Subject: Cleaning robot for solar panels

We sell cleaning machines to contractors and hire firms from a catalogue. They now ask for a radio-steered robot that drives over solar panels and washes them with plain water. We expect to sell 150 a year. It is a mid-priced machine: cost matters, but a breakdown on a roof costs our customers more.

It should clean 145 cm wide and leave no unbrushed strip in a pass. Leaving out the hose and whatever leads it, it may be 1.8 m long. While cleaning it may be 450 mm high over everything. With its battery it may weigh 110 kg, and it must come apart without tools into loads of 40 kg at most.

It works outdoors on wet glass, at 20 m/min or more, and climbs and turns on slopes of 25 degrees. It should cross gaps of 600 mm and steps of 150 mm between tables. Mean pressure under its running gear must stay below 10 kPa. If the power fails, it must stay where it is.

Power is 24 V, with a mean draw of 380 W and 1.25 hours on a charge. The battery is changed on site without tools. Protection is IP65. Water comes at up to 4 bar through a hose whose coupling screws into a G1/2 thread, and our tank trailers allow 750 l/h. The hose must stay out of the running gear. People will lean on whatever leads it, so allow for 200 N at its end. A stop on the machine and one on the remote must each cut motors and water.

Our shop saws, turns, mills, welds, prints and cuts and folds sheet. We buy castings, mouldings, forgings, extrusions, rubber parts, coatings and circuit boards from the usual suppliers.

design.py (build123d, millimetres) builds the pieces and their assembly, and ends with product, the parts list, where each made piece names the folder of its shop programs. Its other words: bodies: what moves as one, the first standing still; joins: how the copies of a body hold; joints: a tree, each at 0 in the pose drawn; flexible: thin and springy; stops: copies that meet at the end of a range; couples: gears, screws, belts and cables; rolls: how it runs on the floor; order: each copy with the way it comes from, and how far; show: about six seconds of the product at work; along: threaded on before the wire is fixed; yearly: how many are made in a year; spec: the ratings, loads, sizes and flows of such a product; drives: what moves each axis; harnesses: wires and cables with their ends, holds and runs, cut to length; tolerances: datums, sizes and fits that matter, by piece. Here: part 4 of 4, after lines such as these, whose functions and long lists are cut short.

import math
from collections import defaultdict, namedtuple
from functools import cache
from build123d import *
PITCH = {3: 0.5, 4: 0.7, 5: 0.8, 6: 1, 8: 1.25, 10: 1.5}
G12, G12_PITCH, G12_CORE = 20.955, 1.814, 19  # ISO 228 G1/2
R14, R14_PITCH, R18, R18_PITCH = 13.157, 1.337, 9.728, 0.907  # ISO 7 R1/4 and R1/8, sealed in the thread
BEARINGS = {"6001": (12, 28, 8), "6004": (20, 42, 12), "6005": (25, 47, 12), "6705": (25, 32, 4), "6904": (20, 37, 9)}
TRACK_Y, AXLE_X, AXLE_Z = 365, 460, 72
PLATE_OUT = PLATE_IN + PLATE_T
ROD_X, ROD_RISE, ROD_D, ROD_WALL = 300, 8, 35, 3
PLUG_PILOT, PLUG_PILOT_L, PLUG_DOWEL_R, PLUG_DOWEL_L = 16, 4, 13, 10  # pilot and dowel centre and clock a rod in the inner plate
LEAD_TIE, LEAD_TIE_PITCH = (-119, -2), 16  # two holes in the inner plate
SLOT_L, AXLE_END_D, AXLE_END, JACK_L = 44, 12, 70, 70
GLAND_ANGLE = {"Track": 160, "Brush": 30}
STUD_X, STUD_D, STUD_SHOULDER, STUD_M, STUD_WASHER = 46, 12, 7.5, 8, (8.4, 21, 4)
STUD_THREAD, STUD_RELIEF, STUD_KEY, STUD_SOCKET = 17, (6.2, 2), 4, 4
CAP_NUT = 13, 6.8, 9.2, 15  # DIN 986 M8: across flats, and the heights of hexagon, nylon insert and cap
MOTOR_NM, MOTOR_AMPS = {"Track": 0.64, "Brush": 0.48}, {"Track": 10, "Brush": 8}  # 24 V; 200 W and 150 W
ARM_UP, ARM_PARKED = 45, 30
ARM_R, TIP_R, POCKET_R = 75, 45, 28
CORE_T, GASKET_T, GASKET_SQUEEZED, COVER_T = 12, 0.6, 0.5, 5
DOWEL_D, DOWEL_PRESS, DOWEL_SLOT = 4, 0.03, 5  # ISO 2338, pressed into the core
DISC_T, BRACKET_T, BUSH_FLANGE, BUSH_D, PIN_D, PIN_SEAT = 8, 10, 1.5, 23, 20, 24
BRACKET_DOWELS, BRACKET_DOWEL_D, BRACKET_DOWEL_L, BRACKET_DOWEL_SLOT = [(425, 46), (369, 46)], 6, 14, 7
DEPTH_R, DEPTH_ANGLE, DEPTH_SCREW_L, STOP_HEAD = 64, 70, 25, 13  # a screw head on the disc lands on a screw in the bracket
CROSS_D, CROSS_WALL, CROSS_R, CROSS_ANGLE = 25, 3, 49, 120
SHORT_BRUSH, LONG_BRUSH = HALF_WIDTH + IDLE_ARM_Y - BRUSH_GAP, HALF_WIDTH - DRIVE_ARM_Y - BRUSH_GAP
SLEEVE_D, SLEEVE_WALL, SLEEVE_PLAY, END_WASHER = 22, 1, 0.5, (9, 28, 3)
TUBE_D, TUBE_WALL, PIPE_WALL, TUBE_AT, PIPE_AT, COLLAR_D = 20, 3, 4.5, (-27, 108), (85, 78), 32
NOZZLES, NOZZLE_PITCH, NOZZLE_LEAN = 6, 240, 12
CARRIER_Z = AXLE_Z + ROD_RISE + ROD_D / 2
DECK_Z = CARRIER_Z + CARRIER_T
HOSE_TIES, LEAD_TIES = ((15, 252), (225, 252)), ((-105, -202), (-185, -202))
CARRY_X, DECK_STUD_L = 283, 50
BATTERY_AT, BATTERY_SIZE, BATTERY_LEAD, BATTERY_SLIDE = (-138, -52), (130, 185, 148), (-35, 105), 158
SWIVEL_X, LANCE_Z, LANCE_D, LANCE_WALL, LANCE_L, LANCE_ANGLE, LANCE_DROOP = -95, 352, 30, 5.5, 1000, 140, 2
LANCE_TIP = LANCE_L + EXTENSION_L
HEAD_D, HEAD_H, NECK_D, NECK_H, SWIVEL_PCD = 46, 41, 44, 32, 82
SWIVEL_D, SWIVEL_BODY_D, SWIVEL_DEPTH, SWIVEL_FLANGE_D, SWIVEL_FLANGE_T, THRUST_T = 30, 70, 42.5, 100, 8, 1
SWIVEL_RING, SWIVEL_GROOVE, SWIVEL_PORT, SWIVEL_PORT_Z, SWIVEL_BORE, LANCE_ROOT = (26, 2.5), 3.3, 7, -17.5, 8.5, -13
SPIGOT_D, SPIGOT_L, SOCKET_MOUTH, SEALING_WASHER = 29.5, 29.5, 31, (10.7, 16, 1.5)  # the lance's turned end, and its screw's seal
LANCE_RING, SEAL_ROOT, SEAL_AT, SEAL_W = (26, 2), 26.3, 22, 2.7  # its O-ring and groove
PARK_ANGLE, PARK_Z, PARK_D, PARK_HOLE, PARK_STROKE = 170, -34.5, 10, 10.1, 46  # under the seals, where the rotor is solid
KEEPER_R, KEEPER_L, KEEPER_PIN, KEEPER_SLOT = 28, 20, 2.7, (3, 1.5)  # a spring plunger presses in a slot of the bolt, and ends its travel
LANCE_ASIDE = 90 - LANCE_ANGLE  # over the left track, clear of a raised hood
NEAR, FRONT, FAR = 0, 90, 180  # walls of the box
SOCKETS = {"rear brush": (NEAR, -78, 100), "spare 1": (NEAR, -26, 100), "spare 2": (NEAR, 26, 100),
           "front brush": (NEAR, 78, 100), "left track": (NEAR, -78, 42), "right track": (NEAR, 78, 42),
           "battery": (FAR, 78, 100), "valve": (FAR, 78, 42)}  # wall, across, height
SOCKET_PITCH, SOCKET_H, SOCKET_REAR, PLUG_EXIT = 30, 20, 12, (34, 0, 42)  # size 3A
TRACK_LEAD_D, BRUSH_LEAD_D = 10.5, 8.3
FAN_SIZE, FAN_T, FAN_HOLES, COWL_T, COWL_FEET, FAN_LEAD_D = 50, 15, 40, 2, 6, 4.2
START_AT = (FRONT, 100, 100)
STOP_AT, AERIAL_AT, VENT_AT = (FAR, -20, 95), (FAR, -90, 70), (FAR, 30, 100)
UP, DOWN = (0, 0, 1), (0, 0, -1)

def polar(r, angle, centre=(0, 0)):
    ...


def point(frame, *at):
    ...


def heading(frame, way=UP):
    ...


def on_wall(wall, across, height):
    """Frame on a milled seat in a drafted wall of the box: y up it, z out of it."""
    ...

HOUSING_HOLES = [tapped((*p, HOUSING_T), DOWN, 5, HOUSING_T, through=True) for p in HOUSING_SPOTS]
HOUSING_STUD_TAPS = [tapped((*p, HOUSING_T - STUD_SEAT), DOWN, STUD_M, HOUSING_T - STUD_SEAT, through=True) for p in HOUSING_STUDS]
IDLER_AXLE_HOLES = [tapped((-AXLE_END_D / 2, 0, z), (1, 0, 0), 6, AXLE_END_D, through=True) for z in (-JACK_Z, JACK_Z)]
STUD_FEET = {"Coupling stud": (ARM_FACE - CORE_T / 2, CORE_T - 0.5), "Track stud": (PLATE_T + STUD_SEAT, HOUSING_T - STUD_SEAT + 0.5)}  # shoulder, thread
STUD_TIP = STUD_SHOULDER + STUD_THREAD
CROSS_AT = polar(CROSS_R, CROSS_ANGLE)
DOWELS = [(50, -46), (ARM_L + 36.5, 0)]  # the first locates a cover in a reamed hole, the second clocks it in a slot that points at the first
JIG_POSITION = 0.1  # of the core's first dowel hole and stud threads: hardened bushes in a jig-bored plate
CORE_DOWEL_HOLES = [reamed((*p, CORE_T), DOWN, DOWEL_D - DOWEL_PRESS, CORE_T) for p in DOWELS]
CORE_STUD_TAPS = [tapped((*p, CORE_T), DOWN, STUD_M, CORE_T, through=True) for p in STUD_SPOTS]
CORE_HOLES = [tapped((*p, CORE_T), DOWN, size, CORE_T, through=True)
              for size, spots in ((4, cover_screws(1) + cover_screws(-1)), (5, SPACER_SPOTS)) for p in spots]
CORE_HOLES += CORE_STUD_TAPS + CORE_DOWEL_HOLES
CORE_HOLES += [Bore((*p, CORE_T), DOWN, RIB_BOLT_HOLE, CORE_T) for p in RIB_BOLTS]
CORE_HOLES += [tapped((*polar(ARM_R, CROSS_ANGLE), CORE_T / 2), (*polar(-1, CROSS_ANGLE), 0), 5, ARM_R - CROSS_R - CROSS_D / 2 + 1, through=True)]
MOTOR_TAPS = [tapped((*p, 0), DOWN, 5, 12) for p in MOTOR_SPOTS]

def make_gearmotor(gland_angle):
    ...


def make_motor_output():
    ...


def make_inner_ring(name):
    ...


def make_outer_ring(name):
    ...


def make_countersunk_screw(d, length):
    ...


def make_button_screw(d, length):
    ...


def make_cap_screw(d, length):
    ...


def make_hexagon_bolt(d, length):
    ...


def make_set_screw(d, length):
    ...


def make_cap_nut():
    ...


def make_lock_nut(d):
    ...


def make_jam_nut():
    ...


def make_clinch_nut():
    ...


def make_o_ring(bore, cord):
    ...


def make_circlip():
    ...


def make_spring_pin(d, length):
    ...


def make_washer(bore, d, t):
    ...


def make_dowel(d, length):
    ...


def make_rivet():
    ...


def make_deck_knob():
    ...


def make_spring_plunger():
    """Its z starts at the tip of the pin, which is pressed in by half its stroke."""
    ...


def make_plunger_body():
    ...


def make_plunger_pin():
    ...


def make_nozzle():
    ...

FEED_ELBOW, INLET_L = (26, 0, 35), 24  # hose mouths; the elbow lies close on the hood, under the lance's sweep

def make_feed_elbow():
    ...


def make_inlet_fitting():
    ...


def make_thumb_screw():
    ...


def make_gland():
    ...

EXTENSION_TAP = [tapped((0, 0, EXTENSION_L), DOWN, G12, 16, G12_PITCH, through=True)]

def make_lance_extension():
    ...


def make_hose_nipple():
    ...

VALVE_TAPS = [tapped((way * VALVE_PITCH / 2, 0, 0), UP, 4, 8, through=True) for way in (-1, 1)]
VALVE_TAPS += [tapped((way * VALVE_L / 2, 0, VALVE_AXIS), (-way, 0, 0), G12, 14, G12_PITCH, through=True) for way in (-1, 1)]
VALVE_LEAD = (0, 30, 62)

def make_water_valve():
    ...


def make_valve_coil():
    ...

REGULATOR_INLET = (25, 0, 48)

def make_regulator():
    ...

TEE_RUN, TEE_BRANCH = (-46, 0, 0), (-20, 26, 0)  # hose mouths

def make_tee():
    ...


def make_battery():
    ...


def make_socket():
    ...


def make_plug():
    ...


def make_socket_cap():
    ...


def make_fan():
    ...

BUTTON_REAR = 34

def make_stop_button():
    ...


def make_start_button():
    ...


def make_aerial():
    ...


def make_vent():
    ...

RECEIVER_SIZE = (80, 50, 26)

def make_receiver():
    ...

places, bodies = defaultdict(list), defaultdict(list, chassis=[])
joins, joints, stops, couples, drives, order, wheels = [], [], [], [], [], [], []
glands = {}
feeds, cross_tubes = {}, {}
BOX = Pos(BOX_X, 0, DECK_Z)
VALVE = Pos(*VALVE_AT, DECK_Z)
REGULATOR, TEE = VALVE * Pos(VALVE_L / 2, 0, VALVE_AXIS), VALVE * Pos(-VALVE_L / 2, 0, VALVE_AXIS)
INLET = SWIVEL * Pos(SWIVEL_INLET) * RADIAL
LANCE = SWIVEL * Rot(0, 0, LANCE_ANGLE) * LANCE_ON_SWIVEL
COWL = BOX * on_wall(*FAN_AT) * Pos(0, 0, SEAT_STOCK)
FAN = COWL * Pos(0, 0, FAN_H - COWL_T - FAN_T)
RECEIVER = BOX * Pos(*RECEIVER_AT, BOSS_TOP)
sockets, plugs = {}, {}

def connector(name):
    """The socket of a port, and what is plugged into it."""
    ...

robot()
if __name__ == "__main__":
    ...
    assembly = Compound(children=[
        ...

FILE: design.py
        *[place * make_cap_nut() for place in places["Coupling nut"]],  # Coupling nut
        *[place * make_plunger_body() for place in places["Plunger body"]],  # Plunger body
        *[place * make_plunger_pin() for place in places["Plunger pin"]],  # Plunger pin
        *[place * make_spring_plunger() for place in places["Spring plunger"]],  # Spring plunger
        *[place * make_deck_knob() for place in places["Deck knob"]],  # Deck knob
        *[place * make_nozzle() for place in places["Nozzle"]],  # Nozzle
        *[place * make_feed_elbow() for place in places["Feed elbow"]],  # Feed elbow
        *[place * make_o_ring(*SWIVEL_RING) for place in places["Swivel O-ring"]],  # Swivel O-ring
        *[place * make_o_ring(*LANCE_RING) for place in places["Lance O-ring"]],  # Lance O-ring
        *[place * make_washer(*SEALING_WASHER) for place in places["Sealing washer"]],  # Sealing washer
        *[place * make_circlip() for place in places["Circlip"]],  # Circlip
        *[place * make_washer(SWIVEL_D + 0.3, NECK_D, THRUST_T) for place in places["Thrust washer"]],  # Thrust washer
        *[place * make_thumb_screw() for place in places["Thumb screw"]],  # Thumb screw
        *[place * make_clinch_nut() for place in places["Clinch nut"]],  # Clinch nut
        *[place * make_inlet_fitting() for place in places["Inlet fitting"]],  # Inlet fitting
        *[place * make_gland() for place in places["Gland"]],  # Gland
        *[place * make_lance_extension() for place in places["Lance extension"]],  # Lance extension
        *[place * make_hose_nipple() for place in places["Hose nipple"]],  # Hose nipple
        *[place * make_water_valve() for place in places["Water valve"]],  # Water valve
        *[place * make_valve_coil() for place in places["Valve coil"]],  # Valve coil
        *[place * make_regulator() for place in places["Regulator"]],  # Regulator
        *[place * make_tee() for place in places["Tee"]],  # Tee
        *[place * make_battery() for place in places["Battery"]],  # Battery
        *[place * make_socket() for place in places["Socket"]],  # Socket
        *[place * make_plug() for place in places["Plug"]],  # Plug
        *[place * make_socket_cap() for place in places["Socket cap"]],  # Socket cap
        *[place * make_fan() for place in places["Fan"]],  # Fan
        *[place * make_start_button() for place in places["Start button"]],  # Start button
        *[place * make_stop_button() for place in places["Stop button"]],  # Stop button
        *[place * make_aerial() for place in places["Aerial"]],  # Aerial
        *[place * make_vent() for place in places["Vent"]],  # Vent
        *[place * make_receiver() for place in places["Receiver"]],  # Receiver
        *[place * make_socket() for place in places["Power socket"]],  # Power socket
        *[place * make_plug() for place in places["Power plug"]],  # Power plug
        *[place * make_socket() for place in places["Brush socket"]],  # Brush socket
        *[place * make_plug() for place in places["Brush plug"]],  # Brush plug
        *[place * make_gearmotor(GLAND_ANGLE["Track"]) for place in places["Track motor"]],  # Track motor
        *[place * make_motor_output() for place in places["Track motor output"]],  # Track motor output
        *[place * make_gearmotor(GLAND_ANGLE["Brush"]) for place in places["Brush motor"]],  # Brush motor
        *[place * make_motor_output() for place in places["Brush motor output"]],  # Brush motor output
        *[place * make_inner_ring("6001") for place in places["Bearing 6001 inner"]],  # Bearing 6001 inner
        *[place * make_outer_ring("6001") for place in places["Bearing 6001 outer"]],  # Bearing 6001 outer
        *[place * make_inner_ring("6004") for place in places["Bearing 6004 inner"]],  # Bearing 6004 inner
        *[place * make_outer_ring("6004") for place in places["Bearing 6004 outer"]],  # Bearing 6004 outer
        *[place * make_inner_ring("6005") for place in places["Bearing 6005 inner"]],  # Bearing 6005 inner
        *[place * make_outer_ring("6005") for place in places["Bearing 6005 outer"]],  # Bearing 6005 outer
        *[place * make_inner_ring("6705") for place in places["Bearing 6705 inner"]],  # Bearing 6705 inner
        *[place * make_outer_ring("6705") for place in places["Bearing 6705 outer"]],  # Bearing 6705 outer
        *[place * make_inner_ring("6904") for place in places["Bearing 6904 inner"]],  # Bearing 6904 inner
        *[place * make_outer_ring("6904") for place in places["Bearing 6904 outer"]],  # Bearing 6904 outer
        *[place * make_set_screw(12, 8) for place in places["Pipe plug"]],  # Pipe plug
        *[place * make_set_screw(R18, 8) for place in places["Port plug"]],  # Port plug
        *[place * make_set_screw(6, COVER_T) for place in places["Tensioner plug"]],  # Tensioner plug
        *[place * make_countersunk_screw(4, 12) for place in places["Countersunk screw M4x12"]],  # Countersunk screw M4x12
        *[place * make_countersunk_screw(5, 16) for place in places["Countersunk screw M5x16"]],  # Countersunk screw M5x16
        *[place * make_countersunk_screw(5, 35) for place in places["Countersunk screw M5x35"]],  # Countersunk screw M5x35
        *[place * make_button_screw(4, 8) for place in places["Button screw M4x8"]],  # Button screw M4x8
        *[place * make_button_screw(4, 10) for place in places["Button screw M4x10"]],  # Button screw M4x10
        *[place * make_button_screw(5, 12) for place in places["Button screw M5x12"]],  # Button screw M5x12
        *[place * make_button_screw(6, 16) for place in places["Button screw M6x16"]],  # Button screw M6x16
        *[place * make_button_screw(5, 12) for place in places["Flap screw"]],  # Flap screw
        *[place * make_button_screw(6, 16) for place in places["Top plate screw"]],  # Top plate screw
        *[place * make_button_screw(6, 20) for place in places["Brace screw"]],  # Brace screw
        *[place * make_button_screw(10, 16) for place in places["Lance screw"]],  # Lance screw
        *[place * make_button_screw(4, 30) for place in places["Fan screw"]],  # Fan screw
        *[place * make_button_screw(4, 22) for place in places["Button screw M4x22"]],  # Button screw M4x22
        *[place * make_button_screw(6, 14) for place in places["Button screw M6x14"]],  # Button screw M6x14
        *[place * make_button_screw(6, 12) for place in places["Swivel screw"]],  # Swivel screw
        *[place * make_cap_screw(3, 8) for place in places["Cap screw M3x8"]],  # Cap screw M3x8
        *[place * make_cap_screw(5, 30) for place in places["Cap screw M5x30"]],  # Cap screw M5x30
        *[place * make_cap_screw(5, 50) for place in places["Cap screw M5x50"]],  # Cap screw M5x50
        *[place * make_cap_screw(5, 8) for place in places["Trunnion screw"]],  # Trunnion screw
        *[place * make_cap_screw(8, 16) for place in places["Shaft end screw"]],  # Shaft end screw
        *[place * make_cap_screw(6, 30) for place in places["Lid screw"]],  # Lid screw
        *[place * make_cap_screw(8, 8) for place in places["Stop screw"]],  # Stop screw
        *[place * make_hexagon_bolt(6, JACK_L) for place in places["Jack screw"]],  # Jack screw
        *[place * make_hexagon_bolt(6, DEPTH_SCREW_L) for place in places["Depth screw"]],  # Depth screw
        *[place * make_hexagon_bolt(10, 130) for place in places["Rod bolt"]],  # Rod bolt
        *[place * make_set_screw(4, 5) for place in places["Set screw M4x5"]],  # Set screw M4x5
        *[place * make_set_screw(5, 6) for place in places["Set screw M5x6"]],  # Set screw M5x6
        *[place * make_set_screw(5, 12) for place in places["Set screw M5x12"]],  # Set screw M5x12
        *[place * make_lock_nut(4) for place in places["Lock nut M4"]],  # Lock nut M4
        *[place * make_lock_nut(5) for place in places["Lock nut M5"]],  # Lock nut M5
        *[place * make_jam_nut() for place in places["Jam nut"]],  # Jam nut
        *[place * make_washer(*STUD_WASHER) for place in places["Coupling washer"]],  # Coupling washer
        *[place * make_washer(10.5, 20, 2) for place in places["Washer M10"]],  # Washer M10
        *[place * make_washer(*END_WASHER) for place in places["Shaft end washer"]],  # Shaft end washer
        *[place * make_rivet() for place in places["Flap rivet"]],  # Flap rivet
        *[place * make_dowel(DOWEL_D, 20) for place in places["Arm dowel"]],  # Arm dowel
        *[place * make_dowel(BRACKET_DOWEL_D, BRACKET_DOWEL_L) for place in places["Bracket dowel"]],  # Bracket dowel
        *[place * make_dowel(4, PLUG_DOWEL_L) for place in places["Rod dowel"]],  # Rod dowel
        *[place * make_spring_pin(6, ROD_D) for place in places["Rod pin"]],  # Rod pin
    ])


def thread(male, d, pitch, start, end):
    return {"male": male, "d": d, "pitch": pitch, "from": list(start), "to": list(end)}


def male(d, pitch, z0, z1):
    return thread(True, d, pitch, (0, 0, z0), (0, 0, z1))


def female(holes):
    return [thread(False, h.tap, h.pitch, h.at, Vector(h.at) + Vector(h.along) * h.tap_depth) for h in holes if h.tap]


def stud_threads(kind):
    (pilot, foot), relief = STUD_FEET[kind], STUD_RELIEF[1]
    return [male(STUD_M, PITCH[STUD_M], -pilot - relief, -pilot - foot), male(STUD_M, PITCH[STUD_M], STUD_SHOULDER + relief, STUD_TIP)]


def made(material, finish, *names, **more):
    return {name: {"folder": name.lower().replace(" ", "_"), "material": material, "finish": finish, **more} for name in names}


def bought(what, finish="stainless steel", material=None, grams=None, threads=None):
    entry = {"bought": what, "finish": finish, "material": material, "grams": grams, "threads": threads}
    return {key: value for key, value in entry.items() if value}


AL, AL_SHEET, AL_HARD, STEEL, POM = "aluminium 6061-T6", "aluminium 5052-H32", "aluminium 7075-T6", "stainless steel 303", "acetal (POM)"
BRIGHT, DARK, BLACK, BLUE, BRISTLE = "#dcdcdc anodised", "#3a3a3c paint", "#1c1c1e paint", "#1f559c plastic", "#1668a8 plastic"
DARK_ANODISED, BLACK_ANODISED = "#3a3a3c anodised", "#1c1c1e anodised"
TRACK_MOTOR = "DC gear motor 24 V 200 W, 48:1, IP65, with brake and Hall encoder"
BRUSH_MOTOR = "DC gear motor 24 V 150 W, 15:1, IP65"
PLUNGER = "index plunger M16x1.5 with spring and rest position, pin 8"
BEARING_GRAMS = {"6001": 22, "6004": 69, "6005": 80, "6705": 7, "6904": 37}
SOLENOID = "solenoid valve G1/2 24 V 8 W, normally closed"

# Supply: battery 24 V, 30 A fuse F1 -> VBAT -> relays K1 and K2 in series -> VM, 16 A on average; the controller holds the sum to 30 A.
#   VM    a bridge for each track motor (10 A, limit 16) and a chopper for each brush port (8 A, limit 13), each fed by its own 15 A blade fuse.
#         Plugs and wires bear more than limit and fuse without end: 20 A to a track (two contacts and two 1.5 mm2 cores a pole),
#         17 A to a brush (2.5 mm2), 30 A from the battery (6 mm2)
#   V24   from VBAT, 3 A fuse F2, the stop button and the start button, which relay K3 then bridges: receiver, both converters and fan (0.1 A).
#         The stop button drops K3, so that all stays off until start is pressed again
#   VAUX  from V24 by way of the receiver's stop contact: the coils of K1 and K2, the gate drivers' enable, both brakes (0.4 A each,
#         in the track leads) and the water valve (0.35 A), so that either stop cuts motors and water and lets the brakes close.
#         K1 charges VM through a resistor; the controller reads VAUX and VM, and closes K2 only on a new start command and if neither has stuck
#   +12V  1 A: the bridges' gate drivers and comparators
#   +5V   1 A: controller, the choppers' gate drivers and both Hall encoders (in the track leads)
# Each thin core of a track lead has its own 1 A fuse on the board, returns and screen too, or ends in a resistor.
TRACK_CORES = [(net, colour, MOTOR_AMPS["Track"] / 2) for net, colour in (("{}_A", "red"), ("{}_B", "black")) * 2]
SIGNAL_CORES = (("{}_BRAKE_PLUS", "orange", 0.4), ("{}_BRAKE_MINUS", "violet", 0.4), ("{}_ENC_PLUS", "brown", 0.02), ("{}_ENC_A", "green", 0.01),
                ("{}_ENC_B", "yellow", 0.01), ("{}_ENC_MINUS", "white", 0.02), ("{}_ENC_MINUS", "grey", 0))  # the last is the screen's drain
SIGNAL_PORTS = {"left track": "J14", "right track": "J15"}
BRUSH_CORES = (("{}_PLUS", "red", MOTOR_AMPS["Brush"]), ("{}_OUT", "black", MOTOR_AMPS["Brush"]))
PORTS = {"battery": ("J1", "", (("GND", "black", 30), ("BAT", "red", 30))),  # board connector, prefix of its nets, cores by pin
         "left track": ("J2", "TL", TRACK_CORES), "right track": ("J3", "TR", TRACK_CORES),
         "rear brush": ("J4", "B1", BRUSH_CORES), "spare 1": ("J5", "B2", BRUSH_CORES),
         "spare 2": ("J6", "B3", BRUSH_CORES), "front brush": ("J7", "B4", BRUSH_CORES),
         "valve": ("J8", "", (("VAUX", "brown", 0.35), ("VALVE", "blue", 0.35)))}
RECEIVER_CORES = (("V24", "red", 0.05), ("GND", "black", 0.05), ("RX", "green", 0.01), ("TX", "yellow", 0.01), ("V24", "orange", 1.3), ("VAUX", "violet", 1.3))
STOP_CORES, START_CORES = (("VKEY", "red", 1.6), ("STOP", "orange", 1.6)), (("STOP", "orange", 1.6), ("V24", "red", 1.6))


SECTION = {"battery": "6 mm2", "left track": "1.5 mm2", "right track": "1.5 mm2",
           **dict.fromkeys(("rear brush", "spare 1", "spare 2", "front brush"), "2.5 mm2")}  # of the power wires; all others are AWG22
INSERTS = {"Socket": (12, 10), "Brush socket": (2, 40), "Power socket": (2, 40)}  # poles, amperes


def terminals(on, frame, z, count):
    """Terminals on the back of a part in the wall of the box."""
    pins = {str(k + 1): point(frame, *polar(8 if count > 2 else 4.5, 360 * k / count), z) for k in range(count)}
    return {"on": on, "by": "ferrule", "at": point(frame, 0, 0, z), "out": heading(frame, DOWN), "pins": pins}


def on_board(ref):
    return {"board": "Controller board-1", "ref": ref, "keyed": "numbered sleeve"}


def inside(name, ref, end, cores, *via):
    return {"name": name + " inside", "after": "Vent-1", "ends": {"board": on_board(ref), "part": end},
            "runs": [["board", FREE[name + " inside"], *[point(BOX, *p) for p in via], "part"]],
            "wires": [[net, f"board.{k}", f"part.{k}", f"{SECTION.get(name, 'AWG22')} {colour} silicone", amps] for k, (net, colour, amps) in enumerate(cores, 1)]}


def port_cores(name):
    _, prefix, cores = PORTS[name]
    return [(net.format(prefix), colour, amps) for net, colour, amps in cores]


def signal_cores(name):
    return [(net.format(PORTS[name][1]), colour, amps) for net, colour, amps in SIGNAL_CORES if name in SIGNAL_PORTS]


def port_harness(name):
    """From the board to a socket; brake and encoder have a screened cable and a plug of their own."""
    spot, power, signals = SOCKETS[name], port_cores(name), signal_cores(name)
    x, y, z = on_wall(*spot).position.X, 115 if spot[0] == FAR else -95, max(spot[2], 75)
    harness = inside(name, PORTS[name][0], terminals(sockets[name], BOX * on_wall(*spot), -SOCKET_REAR, len(power + signals)), power,
                     *INSIDE_WAYS.get(name, [(0.85 * x, y, z)]))
    if signals:
        harness["ends"]["signals"] = on_board(SIGNAL_PORTS[name])
        harness["runs"].append(["signals", FREE[name + " signals"], point(BOX, 0.65 * x, y, z), "part"])
        harness["cables"] = [{"kind": "7x0.14 screened cable", "d": 4.6, "from": "signals", "to": "part",
                              "cores": [[net, str(k), str(len(power) + k), colour, amps] for k, (net, colour, amps) in enumerate(signals, 1)]}]
    return harness


def run(name, ends, way):
    """Holds and the run between two ends; way: points, and ties as (copy, at, along)."""
    holds, lengths = {}, iter(FREE[name])
    via = [ends[0], next(lengths)]
    for spot in way:
        if isinstance(spot[0], str):
            tie = f"t{len(holds) + 1}"
            holds[tie] = {"tie": spot[0], "at": list(spot[1]), "along": list(spot[2])}
            via += [tie, next(lengths)]
        else:
            via.append(list(spot))
    return {"name": name, "holds": holds, "runs": [via + [ends[1]]]}


def lead(name, unit, kind, d, *way):
    power = [(net, f"{colour} {SECTION[name]}" if name in SIGNAL_PORTS else colour, amps) for net, colour, amps in port_cores(name)]
    cores = [[net, str(k), str(k), colour, amps] for k, (net, colour, amps) in enumerate(power + signal_cores(name), 1)]
    poles, amps = INSERTS[connector(name)[0]]
    plug = {**plugs[name], "by": f"heavy-duty {poles}", "amps": amps, "keyed": "coding pins"}
    return {**run(name + " lead", ("plug", "unit"), way), "ends": {"plug": plug, "unit": unit},
            "cables": [{"kind": kind, "d": d, "from": "plug", "to": "unit", "cores": cores}]}


def hose(name, d, start, end, *way):
    return {**run(name, ("a", "b"), way), "ends": {"a": start, "b": end}, "cables": [{"kind": "blue PU water hose", "d": d, "from": "a", "to": "b"}]}


def outlet(on, by, frame, at, way):
    return {"on": on, "by": by, "at": point(frame, *at), "out": heading(frame, way)}


def deck_tie(spot, z):
    """A releasable tie round the deck's edge, so that the modules still come apart."""
    x, y = spot
    return "Carrier-1", (x, y + math.copysign(8, y), z), (1, 0, 0)


def plate_tie():
    return "Inner side plate-1", (LEAD_TIE[0], PLATE_OUT - TRACK_Y + TRACK_LEAD_D / 2 + 0.3, AXLE_Z + LEAD_TIE[1]), (1, 0, 0)


def rod_tie(way, lean=0):
    """lean: how far past the top of the rod the lead is tied, in degrees."""
    x, z = polar((ROD_D + TRACK_LEAD_D) / 2 + 0.5, 90 - lean, (ROD_X, AXLE_Z + ROD_RISE))
    ahead, rise = polar(1, -lean)
    return f"Connecting rod-{1 if way > 0 else 2}", (way * x, -224, z), (way * ahead, 0.45, rise)


def over_arm(end, way):
    tube, arm = cross_tubes[end]
    x, _, z = point(arm, *CROSS_AT)
    return (tube, (x - way * 8, 205, z + 16), (way * 0.8, 0.45, 0.4)), (way * 480, 280, 268), (way * 640, 460, 245), (way * 735, 570, 228)


INSIDE_WAYS = {"battery": [(-85, 130, 45), (-82, 120, 85)], "valve": [(-60, 100, 70)]}
FREE = {"left track signals": 170, "right track signals": 170,
        "battery inside": 150, "left track inside": 160, "right track inside": 160, "rear brush inside": 180, "spare 1 inside": 170,
        "spare 2 inside": 170, "front brush inside": 180, "valve inside": 165, "stop button inside": 135, "receiver inside": 105,
        "start button inside": 105, "fan lead": 188, "aerial": 120,
        "right track lead": [102, 250], "left track lead": [170, 217, 331], "front brush lead": [325], "rear brush lead": [176, 81, 355],
        "battery lead": [305], "valve lead": [190], "supply hose": [160],
        "front hose": [270, 220, 270, 625], "rear hose": [260, 625]}  # free lengths between ends and ties
harnesses = [
    *[port_harness(name) for name in PORTS],
    inside("stop button", "J9", terminals("Stop button-1", BOX * on_wall(*STOP_AT), -BUTTON_REAR, 2), STOP_CORES, (0, 105, 85)),
    inside("receiver", "J10", {**outlet("Receiver-1", "JST XH 6", RECEIVER, (25, -12, RECEIVER_SIZE[2]), UP), "row": [1, 0, 0]}, RECEIVER_CORES, (45, 100, 68)),
    inside("start button", "J11", terminals("Start button-1", BOX * on_wall(*START_AT), -BUTTON_REAR, 2), START_CORES, (72, 90, 80)),
    {"name": "fan lead", "after": "Vent-1", "runs": [["board", FREE["fan lead"], point(BOX, 10, -85, 58), point(COWL, 0, 0, -35), "fan"]],
     "ends": {"board": {**on_board("J12"), "fitted_in_place": True},
              "fan": outlet("Fan-1", "lead", FAN, (0, 0, 0), DOWN)},
     "cables": [{"kind": "2x0.25 PUR cable", "d": FAN_LEAD_D, "from": "board", "to": "fan",
                 "cores": [["V24", "1", "1", "red", 0.1], ["GND", "2", "2", "black", 0.1]]}]},
    {"name": "aerial", "after": "Vent-1", "runs": [["aerial", FREE["aerial"], point(BOX, 75, 150, 105), "receiver"]],
     "ends": {"aerial": outlet("Aerial-1", "lead", BOX * on_wall(*AERIAL_AT), (0, 0, -10), DOWN),
              "receiver": outlet("Receiver-1", "SMA", RECEIVER, (30, 12, RECEIVER_SIZE[2]), UP)},
     "cables": [{"kind": "coax RG174", "d": 2.8, "from": "aerial", "to": "receiver"}]},
    # A track lead is one hybrid cable: 4 x 1.5 mm2, a brake pair, and two twisted encoder pairs in their own screen. It is named by its thin cores
    lead("right track", glands["right track"], "11x0.34 screened PUR motor cable", TRACK_LEAD_D, rod_tie(1, 20), (360, -170, 95), (348, -80, 112)),
    lead("left track", glands["left track"], "11x0.34 screened PUR motor cable", TRACK_LEAD_D, plate_tie(), rod_tie(-1), (-355, -170, 108), (-360, 0, 112)),
    lead("front brush", glands["front brush"], "2x2.5 PUR robot cable", BRUSH_LEAD_D, (290, -200, 195), (300, -70, 182)),
    lead("rear brush", glands["rear brush"], "2x2.5 PUR robot cable", BRUSH_LEAD_D, (-45, -222, 150),
         *[deck_tie(spot, CARRIER_Z - BRUSH_LEAD_D / 2 - 0.3) for spot in LEAD_TIES], (-260, -185, 125), (-295, -40, 182)),  # both pass under the battery's way out
    lead("battery", outlet("Battery-1", "lead", Pos(*BATTERY_AT, DECK_Z), (BATTERY_LEAD[0], BATTERY_SIZE[1] / 2 + 16, BATTERY_LEAD[1]), (0, 1, 0)),
         "2x6 rubber cable", 11.5, (-130, 205, 215)),
    lead("valve", outlet("Valve coil-1", "lead", VALVE, VALVE_LEAD, (0, 1, 0)), "2x0.5 PUR cable", 5, (-125, 230, 155)),
    hose("supply hose", 12, outlet("Inlet fitting-1", "fitting", INLET, (0, 0, INLET_L), UP),
         outlet("Regulator-1", "fitting", REGULATOR, REGULATOR_INLET, UP), (SWIVEL_X, 120, 240)),
    hose("front hose", 10, outlet("Tee-1", "fitting", TEE, TEE_BRANCH, (0, 1, 0)), feeds["front"],
         (-175, 235, 112), *[deck_tie(spot, DECK_Z + 5.3) for spot in HOSE_TIES], (310, 235, 140), (345, 200, 200), *over_arm("front", 1)),
    hose("rear hose", 10, outlet("Tee-1", "fitting", TEE, TEE_RUN, (-1, 0, 0)), feeds["rear"], (-300, 160, 150), (-345, 185, 205), *over_arm("rear", -1)),
]

product = {
    "name": "Tracked solar panel cleaning robot, 145 cm",
    "yearly": 150,
    "pieces": {
        **made(AL, BRIGHT, "Outer side plate", "Inner side plate", "Arm bracket", "Motor side cover", "Pivot side cover", "Pivot disc", "Hood rib"),
        **made(AL, "aluminium", "Tension block", "Frame spacer", "Connecting rod", "Rod plug", "Motor bell", "Arm spacer", "Hood tube", "Spray pipe", "Deck rail",
               "Pulley ring", "Idler sleeve", "Roller ring", "Road roller", "Rocker hub", "Short sleeve", "Long sleeve"),
        **made("brass CW617N", BLACK, "Swivel body"),
        **made(STEEL, BLACK, "Swivel rotor"),
        **made(AL, "aluminium", "Bearing housing", threads=female(HOUSING_HOLES + HOUSING_STUD_TAPS)),
        **made(AL, DARK_ANODISED, "Cross tube", "Tube collar"),
        **made(AL, BLACK, "Top plate", "Cross brace", "Nose cover", "Handle"),
        **made(AL, BLACK_ANODISED, "Post", "Lance", "Idler"),
        **made(AL_HARD, DARK_ANODISED, "Arm core", threads=female(CORE_HOLES)),
        **made(AL_HARD, "aluminium", "Arm pulley", "Brush shaft", "Roller axle"),
        **made(AL_SHEET, BRIGHT, "Short hood", "Middle hood", "Long hood", "Carrier", "Battery stop"),
        **made(AL_SHEET, BLACK, "Battery strap"),
        **made("aluminium A356", BLACK, "Electronics box", "Box lid"),
        **made(STEEL, "stainless steel", "Drive shaft", "Drive dog", "Pivot pin", "Belt tensioner", "Park bolt"),

        **made(STEEL, "stainless steel", "Idler axle", threads=female(IDLER_AXLE_HOLES)),
        **made(STEEL, "stainless steel", "Coupling stud", threads=stud_threads("Coupling stud")),
        **made(STEEL, "stainless steel", "Track stud", threads=stud_threads("Track stud")),
        **made(POM, "black plastic", "Drive pulley"),
        **made("HDPE", "black plastic", "Glider"),
        **made("rubber EPDM", "black rubber", "Arm gasket"),
        **made("silicone", "grey rubber", "Thermal pad"),  # a firm insulating foil, ceramic-filled on glass cloth, 3 W/m K
        **made("foam", "black rubber", "Lid gasket", "Battery pad", "Hub cushion"),  # closed-cell EPDM
        **made("PA12", "#28405e plastic", "Fan cowl"),
        **made("PP", BLUE, "Short flap", "Middle flap", "Long flap"),
        **made("FR4", "green plastic", "Controller board"),
        **made(AL, "aluminium", "Stud spacer"),
        "Track belt": bought("timing belt 100 AT20 2240, corded, with guide, toothless edges and waffle tread", "black rubber", "rubber", 2900),
        "Arm belt": bought("high-power timing belt 755-5M-9", "black rubber", "rubber", 27),
        "Short brush core": bought(f"roller brush 170 x {SHORT_BRUSH}", "#a8a8a2 plastic", "PA6", 400),
        "Short bristles": bought(f"roller brush 170 x {SHORT_BRUSH}", BRISTLE, "polyamide bristles", 250),
        "Long brush core": bought(f"roller brush 170 x {LONG_BRUSH}", "#a8a8a2 plastic", "PA6", 710),
        "Long bristles": bought(f"roller brush 170 x {LONG_BRUSH}", BRISTLE, "polyamide bristles", 440),
        "Track motor": bought(TRACK_MOTOR, BLACK, grams=3500, threads=female(MOTOR_TAPS)),
        "Track motor output": bought(TRACK_MOTOR, grams=65),
        "Brush motor": bought(BRUSH_MOTOR, BLACK, grams=3100, threads=female(MOTOR_TAPS)),
        "Brush motor output": bought(BRUSH_MOTOR, grams=65),
        **{f"Bearing {size} {ring}": bought("ball bearing {}-2RS C3, stainless, {} x {} x {}".format(size, *BEARINGS[size]), grams=grams * share)
           for size, grams in BEARING_GRAMS.items() for ring, share in (("inner", 0.25), ("outer", 0.75))},
        "Key": bought("parallel key DIN 6885 A 8x7x50", material="stainless steel 316", grams=21),
        "Pivot bush": bought("polymer flanged plain bearing 20 x 23 x 11.5", "dark grey plastic", "PA6", 2),
        "Cross tube cap": bought(f"ribbed plug for tube {CROSS_D} x {CROSS_WALL}", "black plastic", "LDPE", 2),
        "Hood tube cap": bought(f"ribbed plug for tube {TUBE_D} x {TUBE_WALL}", "black plastic", "LDPE", 1),
        "Pivot knob": bought("knurled knob 32 with stud M8x16", "black plastic", grams=28, threads=[male(8, 1.25, 0, -16)]),
        "Coupling nut": bought("self-locking cap nut DIN 986 M8, black stainless", DARK, "stainless steel 304", 8,
                               [thread(False, STUD_M, PITCH[STUD_M], (0, 0, 0), (0, 0, CAP_NUT[2]))]),
        "Plunger body": bought(PLUNGER, grams=35, threads=[male(16, 1.5, 0, -BRACKET_T)]),
        "Plunger pin": bought(PLUNGER, "black plastic", grams=25),
        "Spring plunger": bought("spring plunger M6x20 with pin 2.7, stainless, 25 N", grams=3, threads=[male(6, 1, 2, 2 + KEEPER_L)]),
        "Deck knob": bought("knurled knob 25 with long hub and stud M6x50, with locking patch", "black plastic", grams=25, threads=[male(6, 1, -20, -DECK_STUD_L)]),
        "Countersunk screw M4x12": bought("ISO10642 M4x12"),
        "Countersunk screw M5x16": bought("ISO10642 M5x16"),
        "Countersunk screw M5x35": bought("ISO10642 M5x35"),
        "Button screw M4x8": bought("ISO7380 M4x8"),
        "Button screw M4x10": bought("ISO7380 M4x10"),
        "Button screw M5x12": bought("ISO7380 M5x12"),
        "Button screw M6x16": bought("ISO7380 M6x16"),
        "Button screw M4x22": bought("ISO7380 M4x22"),
        "Button screw M6x14": bought("ISO7380 M6x14"),
        "Swivel screw": bought("ISO7380 M6x12", DARK),
        "Thumb screw": bought("knurled thumb screw DIN 464 M5x8", grams=15, threads=[male(5, 0.8, 0, -8)]),
        "Flap screw": bought("ISO7380 M5x12", DARK),
        "Top plate screw": bought("ISO7380 M6x16", DARK),
        "Brace screw": bought("ISO7380 M6x20", DARK),
        "Lance screw": bought("ISO7380 M10x16", DARK),
        "Fan screw": bought("ISO7380 M4x30"),
        "Cap screw M3x8": bought("ISO4762 M3x8"),
        "Cap screw M5x30": bought("ISO4762 M5x30"),
        "Cap screw M5x50": bought("ISO4762 M5x50"),
        "Trunnion screw": bought("ISO4762 M5x8"),
        "Shaft end screw": bought("ISO4762 M8x16"),
        "Lid screw": bought("ISO4762 M6x30"),
        "Stop screw": bought("ISO4762 M8x8"),
        "Jack screw": bought("ISO4017 M6x70"),
        "Depth screw": bought("ISO4017 M6x25"),
        "Rod bolt": bought("ISO4017 M10x130"),
        "Set screw M5x6": bought("ISO4026 M5x6"),
        "Set screw M5x12": bought("ISO4026 M5x12"),
        "Set screw M4x5": bought("ISO4026 M4x5"),
        "Jam nut": bought("ISO4032 M6"),
        "Clinch nut": bought("CLINCH M5"),
        "Coupling washer": bought("thick washer DIN 7349 M8, 8.4 x 21 x 4", material="stainless steel 304", grams=9),
        "Lock nut M4": bought("ISO10511 M4"),
        "Lock nut M5": bought("ISO7040 M5"),
        "Washer M10": bought("ISO7089 M10"),
        "Shaft end washer": bought("large washer ISO 7094 M8, 9 x 28 x 3", material="stainless steel 304", grams=13),
        "Flap rivet": bought("RIVET 4x4", BLUE),
        "Arm dowel": bought("ISO2338 4x20"),
        "Bracket dowel": bought("ISO2338 6x14"),
        "Rod dowel": bought("ISO2338 4x10"),
        "Rod pin": bought("spring pin ISO 8752 6x35", grams=5),
        "Nozzle": bought("flat-fan nozzle R1/8 with cap, 110 degrees, 0.8 l/min at 3 bar", "red plastic", "PP", 7, [male(R18, R18_PITCH, 0, -5)]),
        "Pipe plug": bought("taper sealing plug M12x1", DARK, "stainless steel 316", 5, [male(12, 1, 0, -8)]),
        "Port plug": bought("sealing plug DIN 906 R1/8", DARK, "stainless steel 316", 3, [male(R18, R18_PITCH, 0, -8)]),
        "Tensioner plug": bought("ISO4026 M6x5"),
        "Feed elbow": bought("long push-in swivel elbow R1/8 for hose 10", "black plastic", POM, 20, [male(R18, R18_PITCH, 0, -5)]),
        "Inlet fitting": bought("push-in connector R1/4 for hose 12, with hexagon socket", "black plastic", POM, 15, [male(R14, R14_PITCH, 0, -7)]),
        "Swivel O-ring": bought("ORING 26x2.5", "black rubber", "rubber EPDM"),
        "Lance O-ring": bought("ORING 26x2", "black rubber", "rubber EPDM"),
        "Sealing washer": bought("bonded seal M10, stainless with EPDM lip", DARK, "stainless steel 316", 1),
        "Thrust washer": bought("polymer thrust washer 30 x 44 x 1", "dark grey plastic", POM, 1),
        "Circlip": {**bought("retaining clip DIN 471 30x1.5, stainless", material="spring steel", grams=3), "flexible": True},
        "Gland": bought("cable gland M12x1.5, IP68", "black plastic", "PA6", 4, [male(12, 1.5, 0, -6)]),
        "Lance extension": bought("threaded extension G1/2 x 50, with seal", BLACK_ANODISED, AL, 75, [male(G12, G12_PITCH, 0, -12), *female(EXTENSION_TAP)]),
        "Hose nipple": bought("quick-coupling hose nipple G1/2, with seal", "black plastic", POM, 22, [male(G12, G12_PITCH, 0, -12)]),
        "Water valve": bought(SOLENOID, "brass", "brass CW617N", 420, female(VALVE_TAPS)),
        "Valve coil": bought(SOLENOID, "black plastic", grams=130),
        "Regulator": bought("water pressure regulator G1/2, 0 to 4 bar, with gauge and push-in inlet 12", "brass", "brass CW617N", 380,
                            [thread(True, G12, G12_PITCH, (0, 0, 0), (-12, 0, 0))]),
        "Tee": bought("push-in run tee G1/2 for hose 10, with seal", "black plastic", POM, 45, [thread(True, G12, G12_PITCH, (0, 0, 0), (12, 0, 0))]),
        "Battery": bought("LiFePO4 battery pack 24 V 20 Ah, IP65, with 40 A protection board, thermistor, handle and lead", "#2c2c2e plastic", grams=5000),
        "Socket": bought("bulkhead socket size 3A, 12 poles 10 A, with gasket and locking clip", "#b4b6b8 paint", grams=45),
        "Plug": bought("angled plug size 3A, 12 poles 10 A, coded, with gland", "#b4b6b8 paint", grams=70),
        "Power socket": bought("bulkhead socket size 3A, 2 poles 40 A, with gasket and locking clip", "#b4b6b8 paint", grams=50),
        "Power plug": bought("angled plug size 3A, 2 poles 40 A, with gland", "#b4b6b8 paint", grams=75),
        "Brush socket": bought("bulkhead socket size 3A, 2 poles 40 A, female, with gasket and locking clip", "#b4b6b8 paint", grams=50),
        "Brush plug": bought("angled plug size 3A, 2 poles 40 A, male, coded, with gland", "#b4b6b8 paint", grams=75),
        "Socket cap": bought("protective cap size 3A", "#b4b6b8 paint", grams=20),
        "Fan": bought("fan 50 x 50 x 15, 24 V 2 W, IP68, with lead", "black plastic", grams=35),
        "Start button": bought("momentary push button M22, IP67, 24 V 3 A", "green plastic", grams=30, threads=[male(22, 1, 0, -12)]),
        "Stop button": bought("emergency stop button M22, IP67, normally closed, 24 V 3 A", "red plastic", grams=55, threads=[male(22, 1, 0, -12)]),
        "Aerial": bought("puck aerial 868 MHz, M12, with lead", "black plastic", grams=35, threads=[male(12, 1.5, 0, -10)]),
        "Vent": bought("membrane vent M12x1.5", "black plastic", "PA6", 3, [male(12, 1.5, 0, -8)]),
        "Receiver": bought("radio receiver 868 MHz 24 V 1 W, with serial port and 3 A stop contact", "grey plastic", grams=120),
    },
    "bodies": dict(bodies),
    "joins": joins,
    "joints": joints,
    "stops": stops,
    "couples": couples,
    "drives": drives,
    "rolls": {"along": [1, 0, 0], "wheels": wheels},
    "order": order,
    "harnesses": harnesses,
    "tolerances": {"Arm core": {"general": "ISO 2768-mK", "datums": [(-ARM_R + 5, 0, CORE_T), *[(*p, CORE_T / 2) for p in DOWELS]],
                                "features": [{"at": (*hole.at[:2], CORE_T / 2), "position": JIG_POSITION} for hole in CORE_DOWEL_HOLES[:1] + CORE_STUD_TAPS]}},
    "show": [
        {"move": {"roll": 500, "front brush": 1440, "rear brush": 1440, "lance": 130}, "seconds": 2, "steady": True},
        {"move": {"roll": 0, "front brush": 2880, "rear brush": 2880, "lance": LANCE_ASIDE}, "seconds": 2, "steady": True},
        {"move": {"lance lock": PARK_STROKE}, "seconds": 0.3},
        {"move": {"front arm": ARM_PARKED, "rear arm": ARM_PARKED}, "seconds": 1},
        {"move": {"front arm": 0, "rear arm": 0}, "seconds": 1},
    ],
    "spec": {
        "grams": 94000,
        "volts": 24, "watts": 380, "ip": 65, "run_hours": 1.25,
        "loads": [{"on": "Lance extension-1", "newtons": 200, "way": [0, 0, -1], "at": point(LANCE, 0, 0, LANCE_TIP)}],  # a hand at the lance's tip
        "flows": [{"of": "water", "bar": 4, "in": point(LANCE, 0, 0, LANCE_TIP + 40), "out": point(places["Nozzle"][k], 0, 0, 18)} for k in (0, NOZZLES)],
    },
}
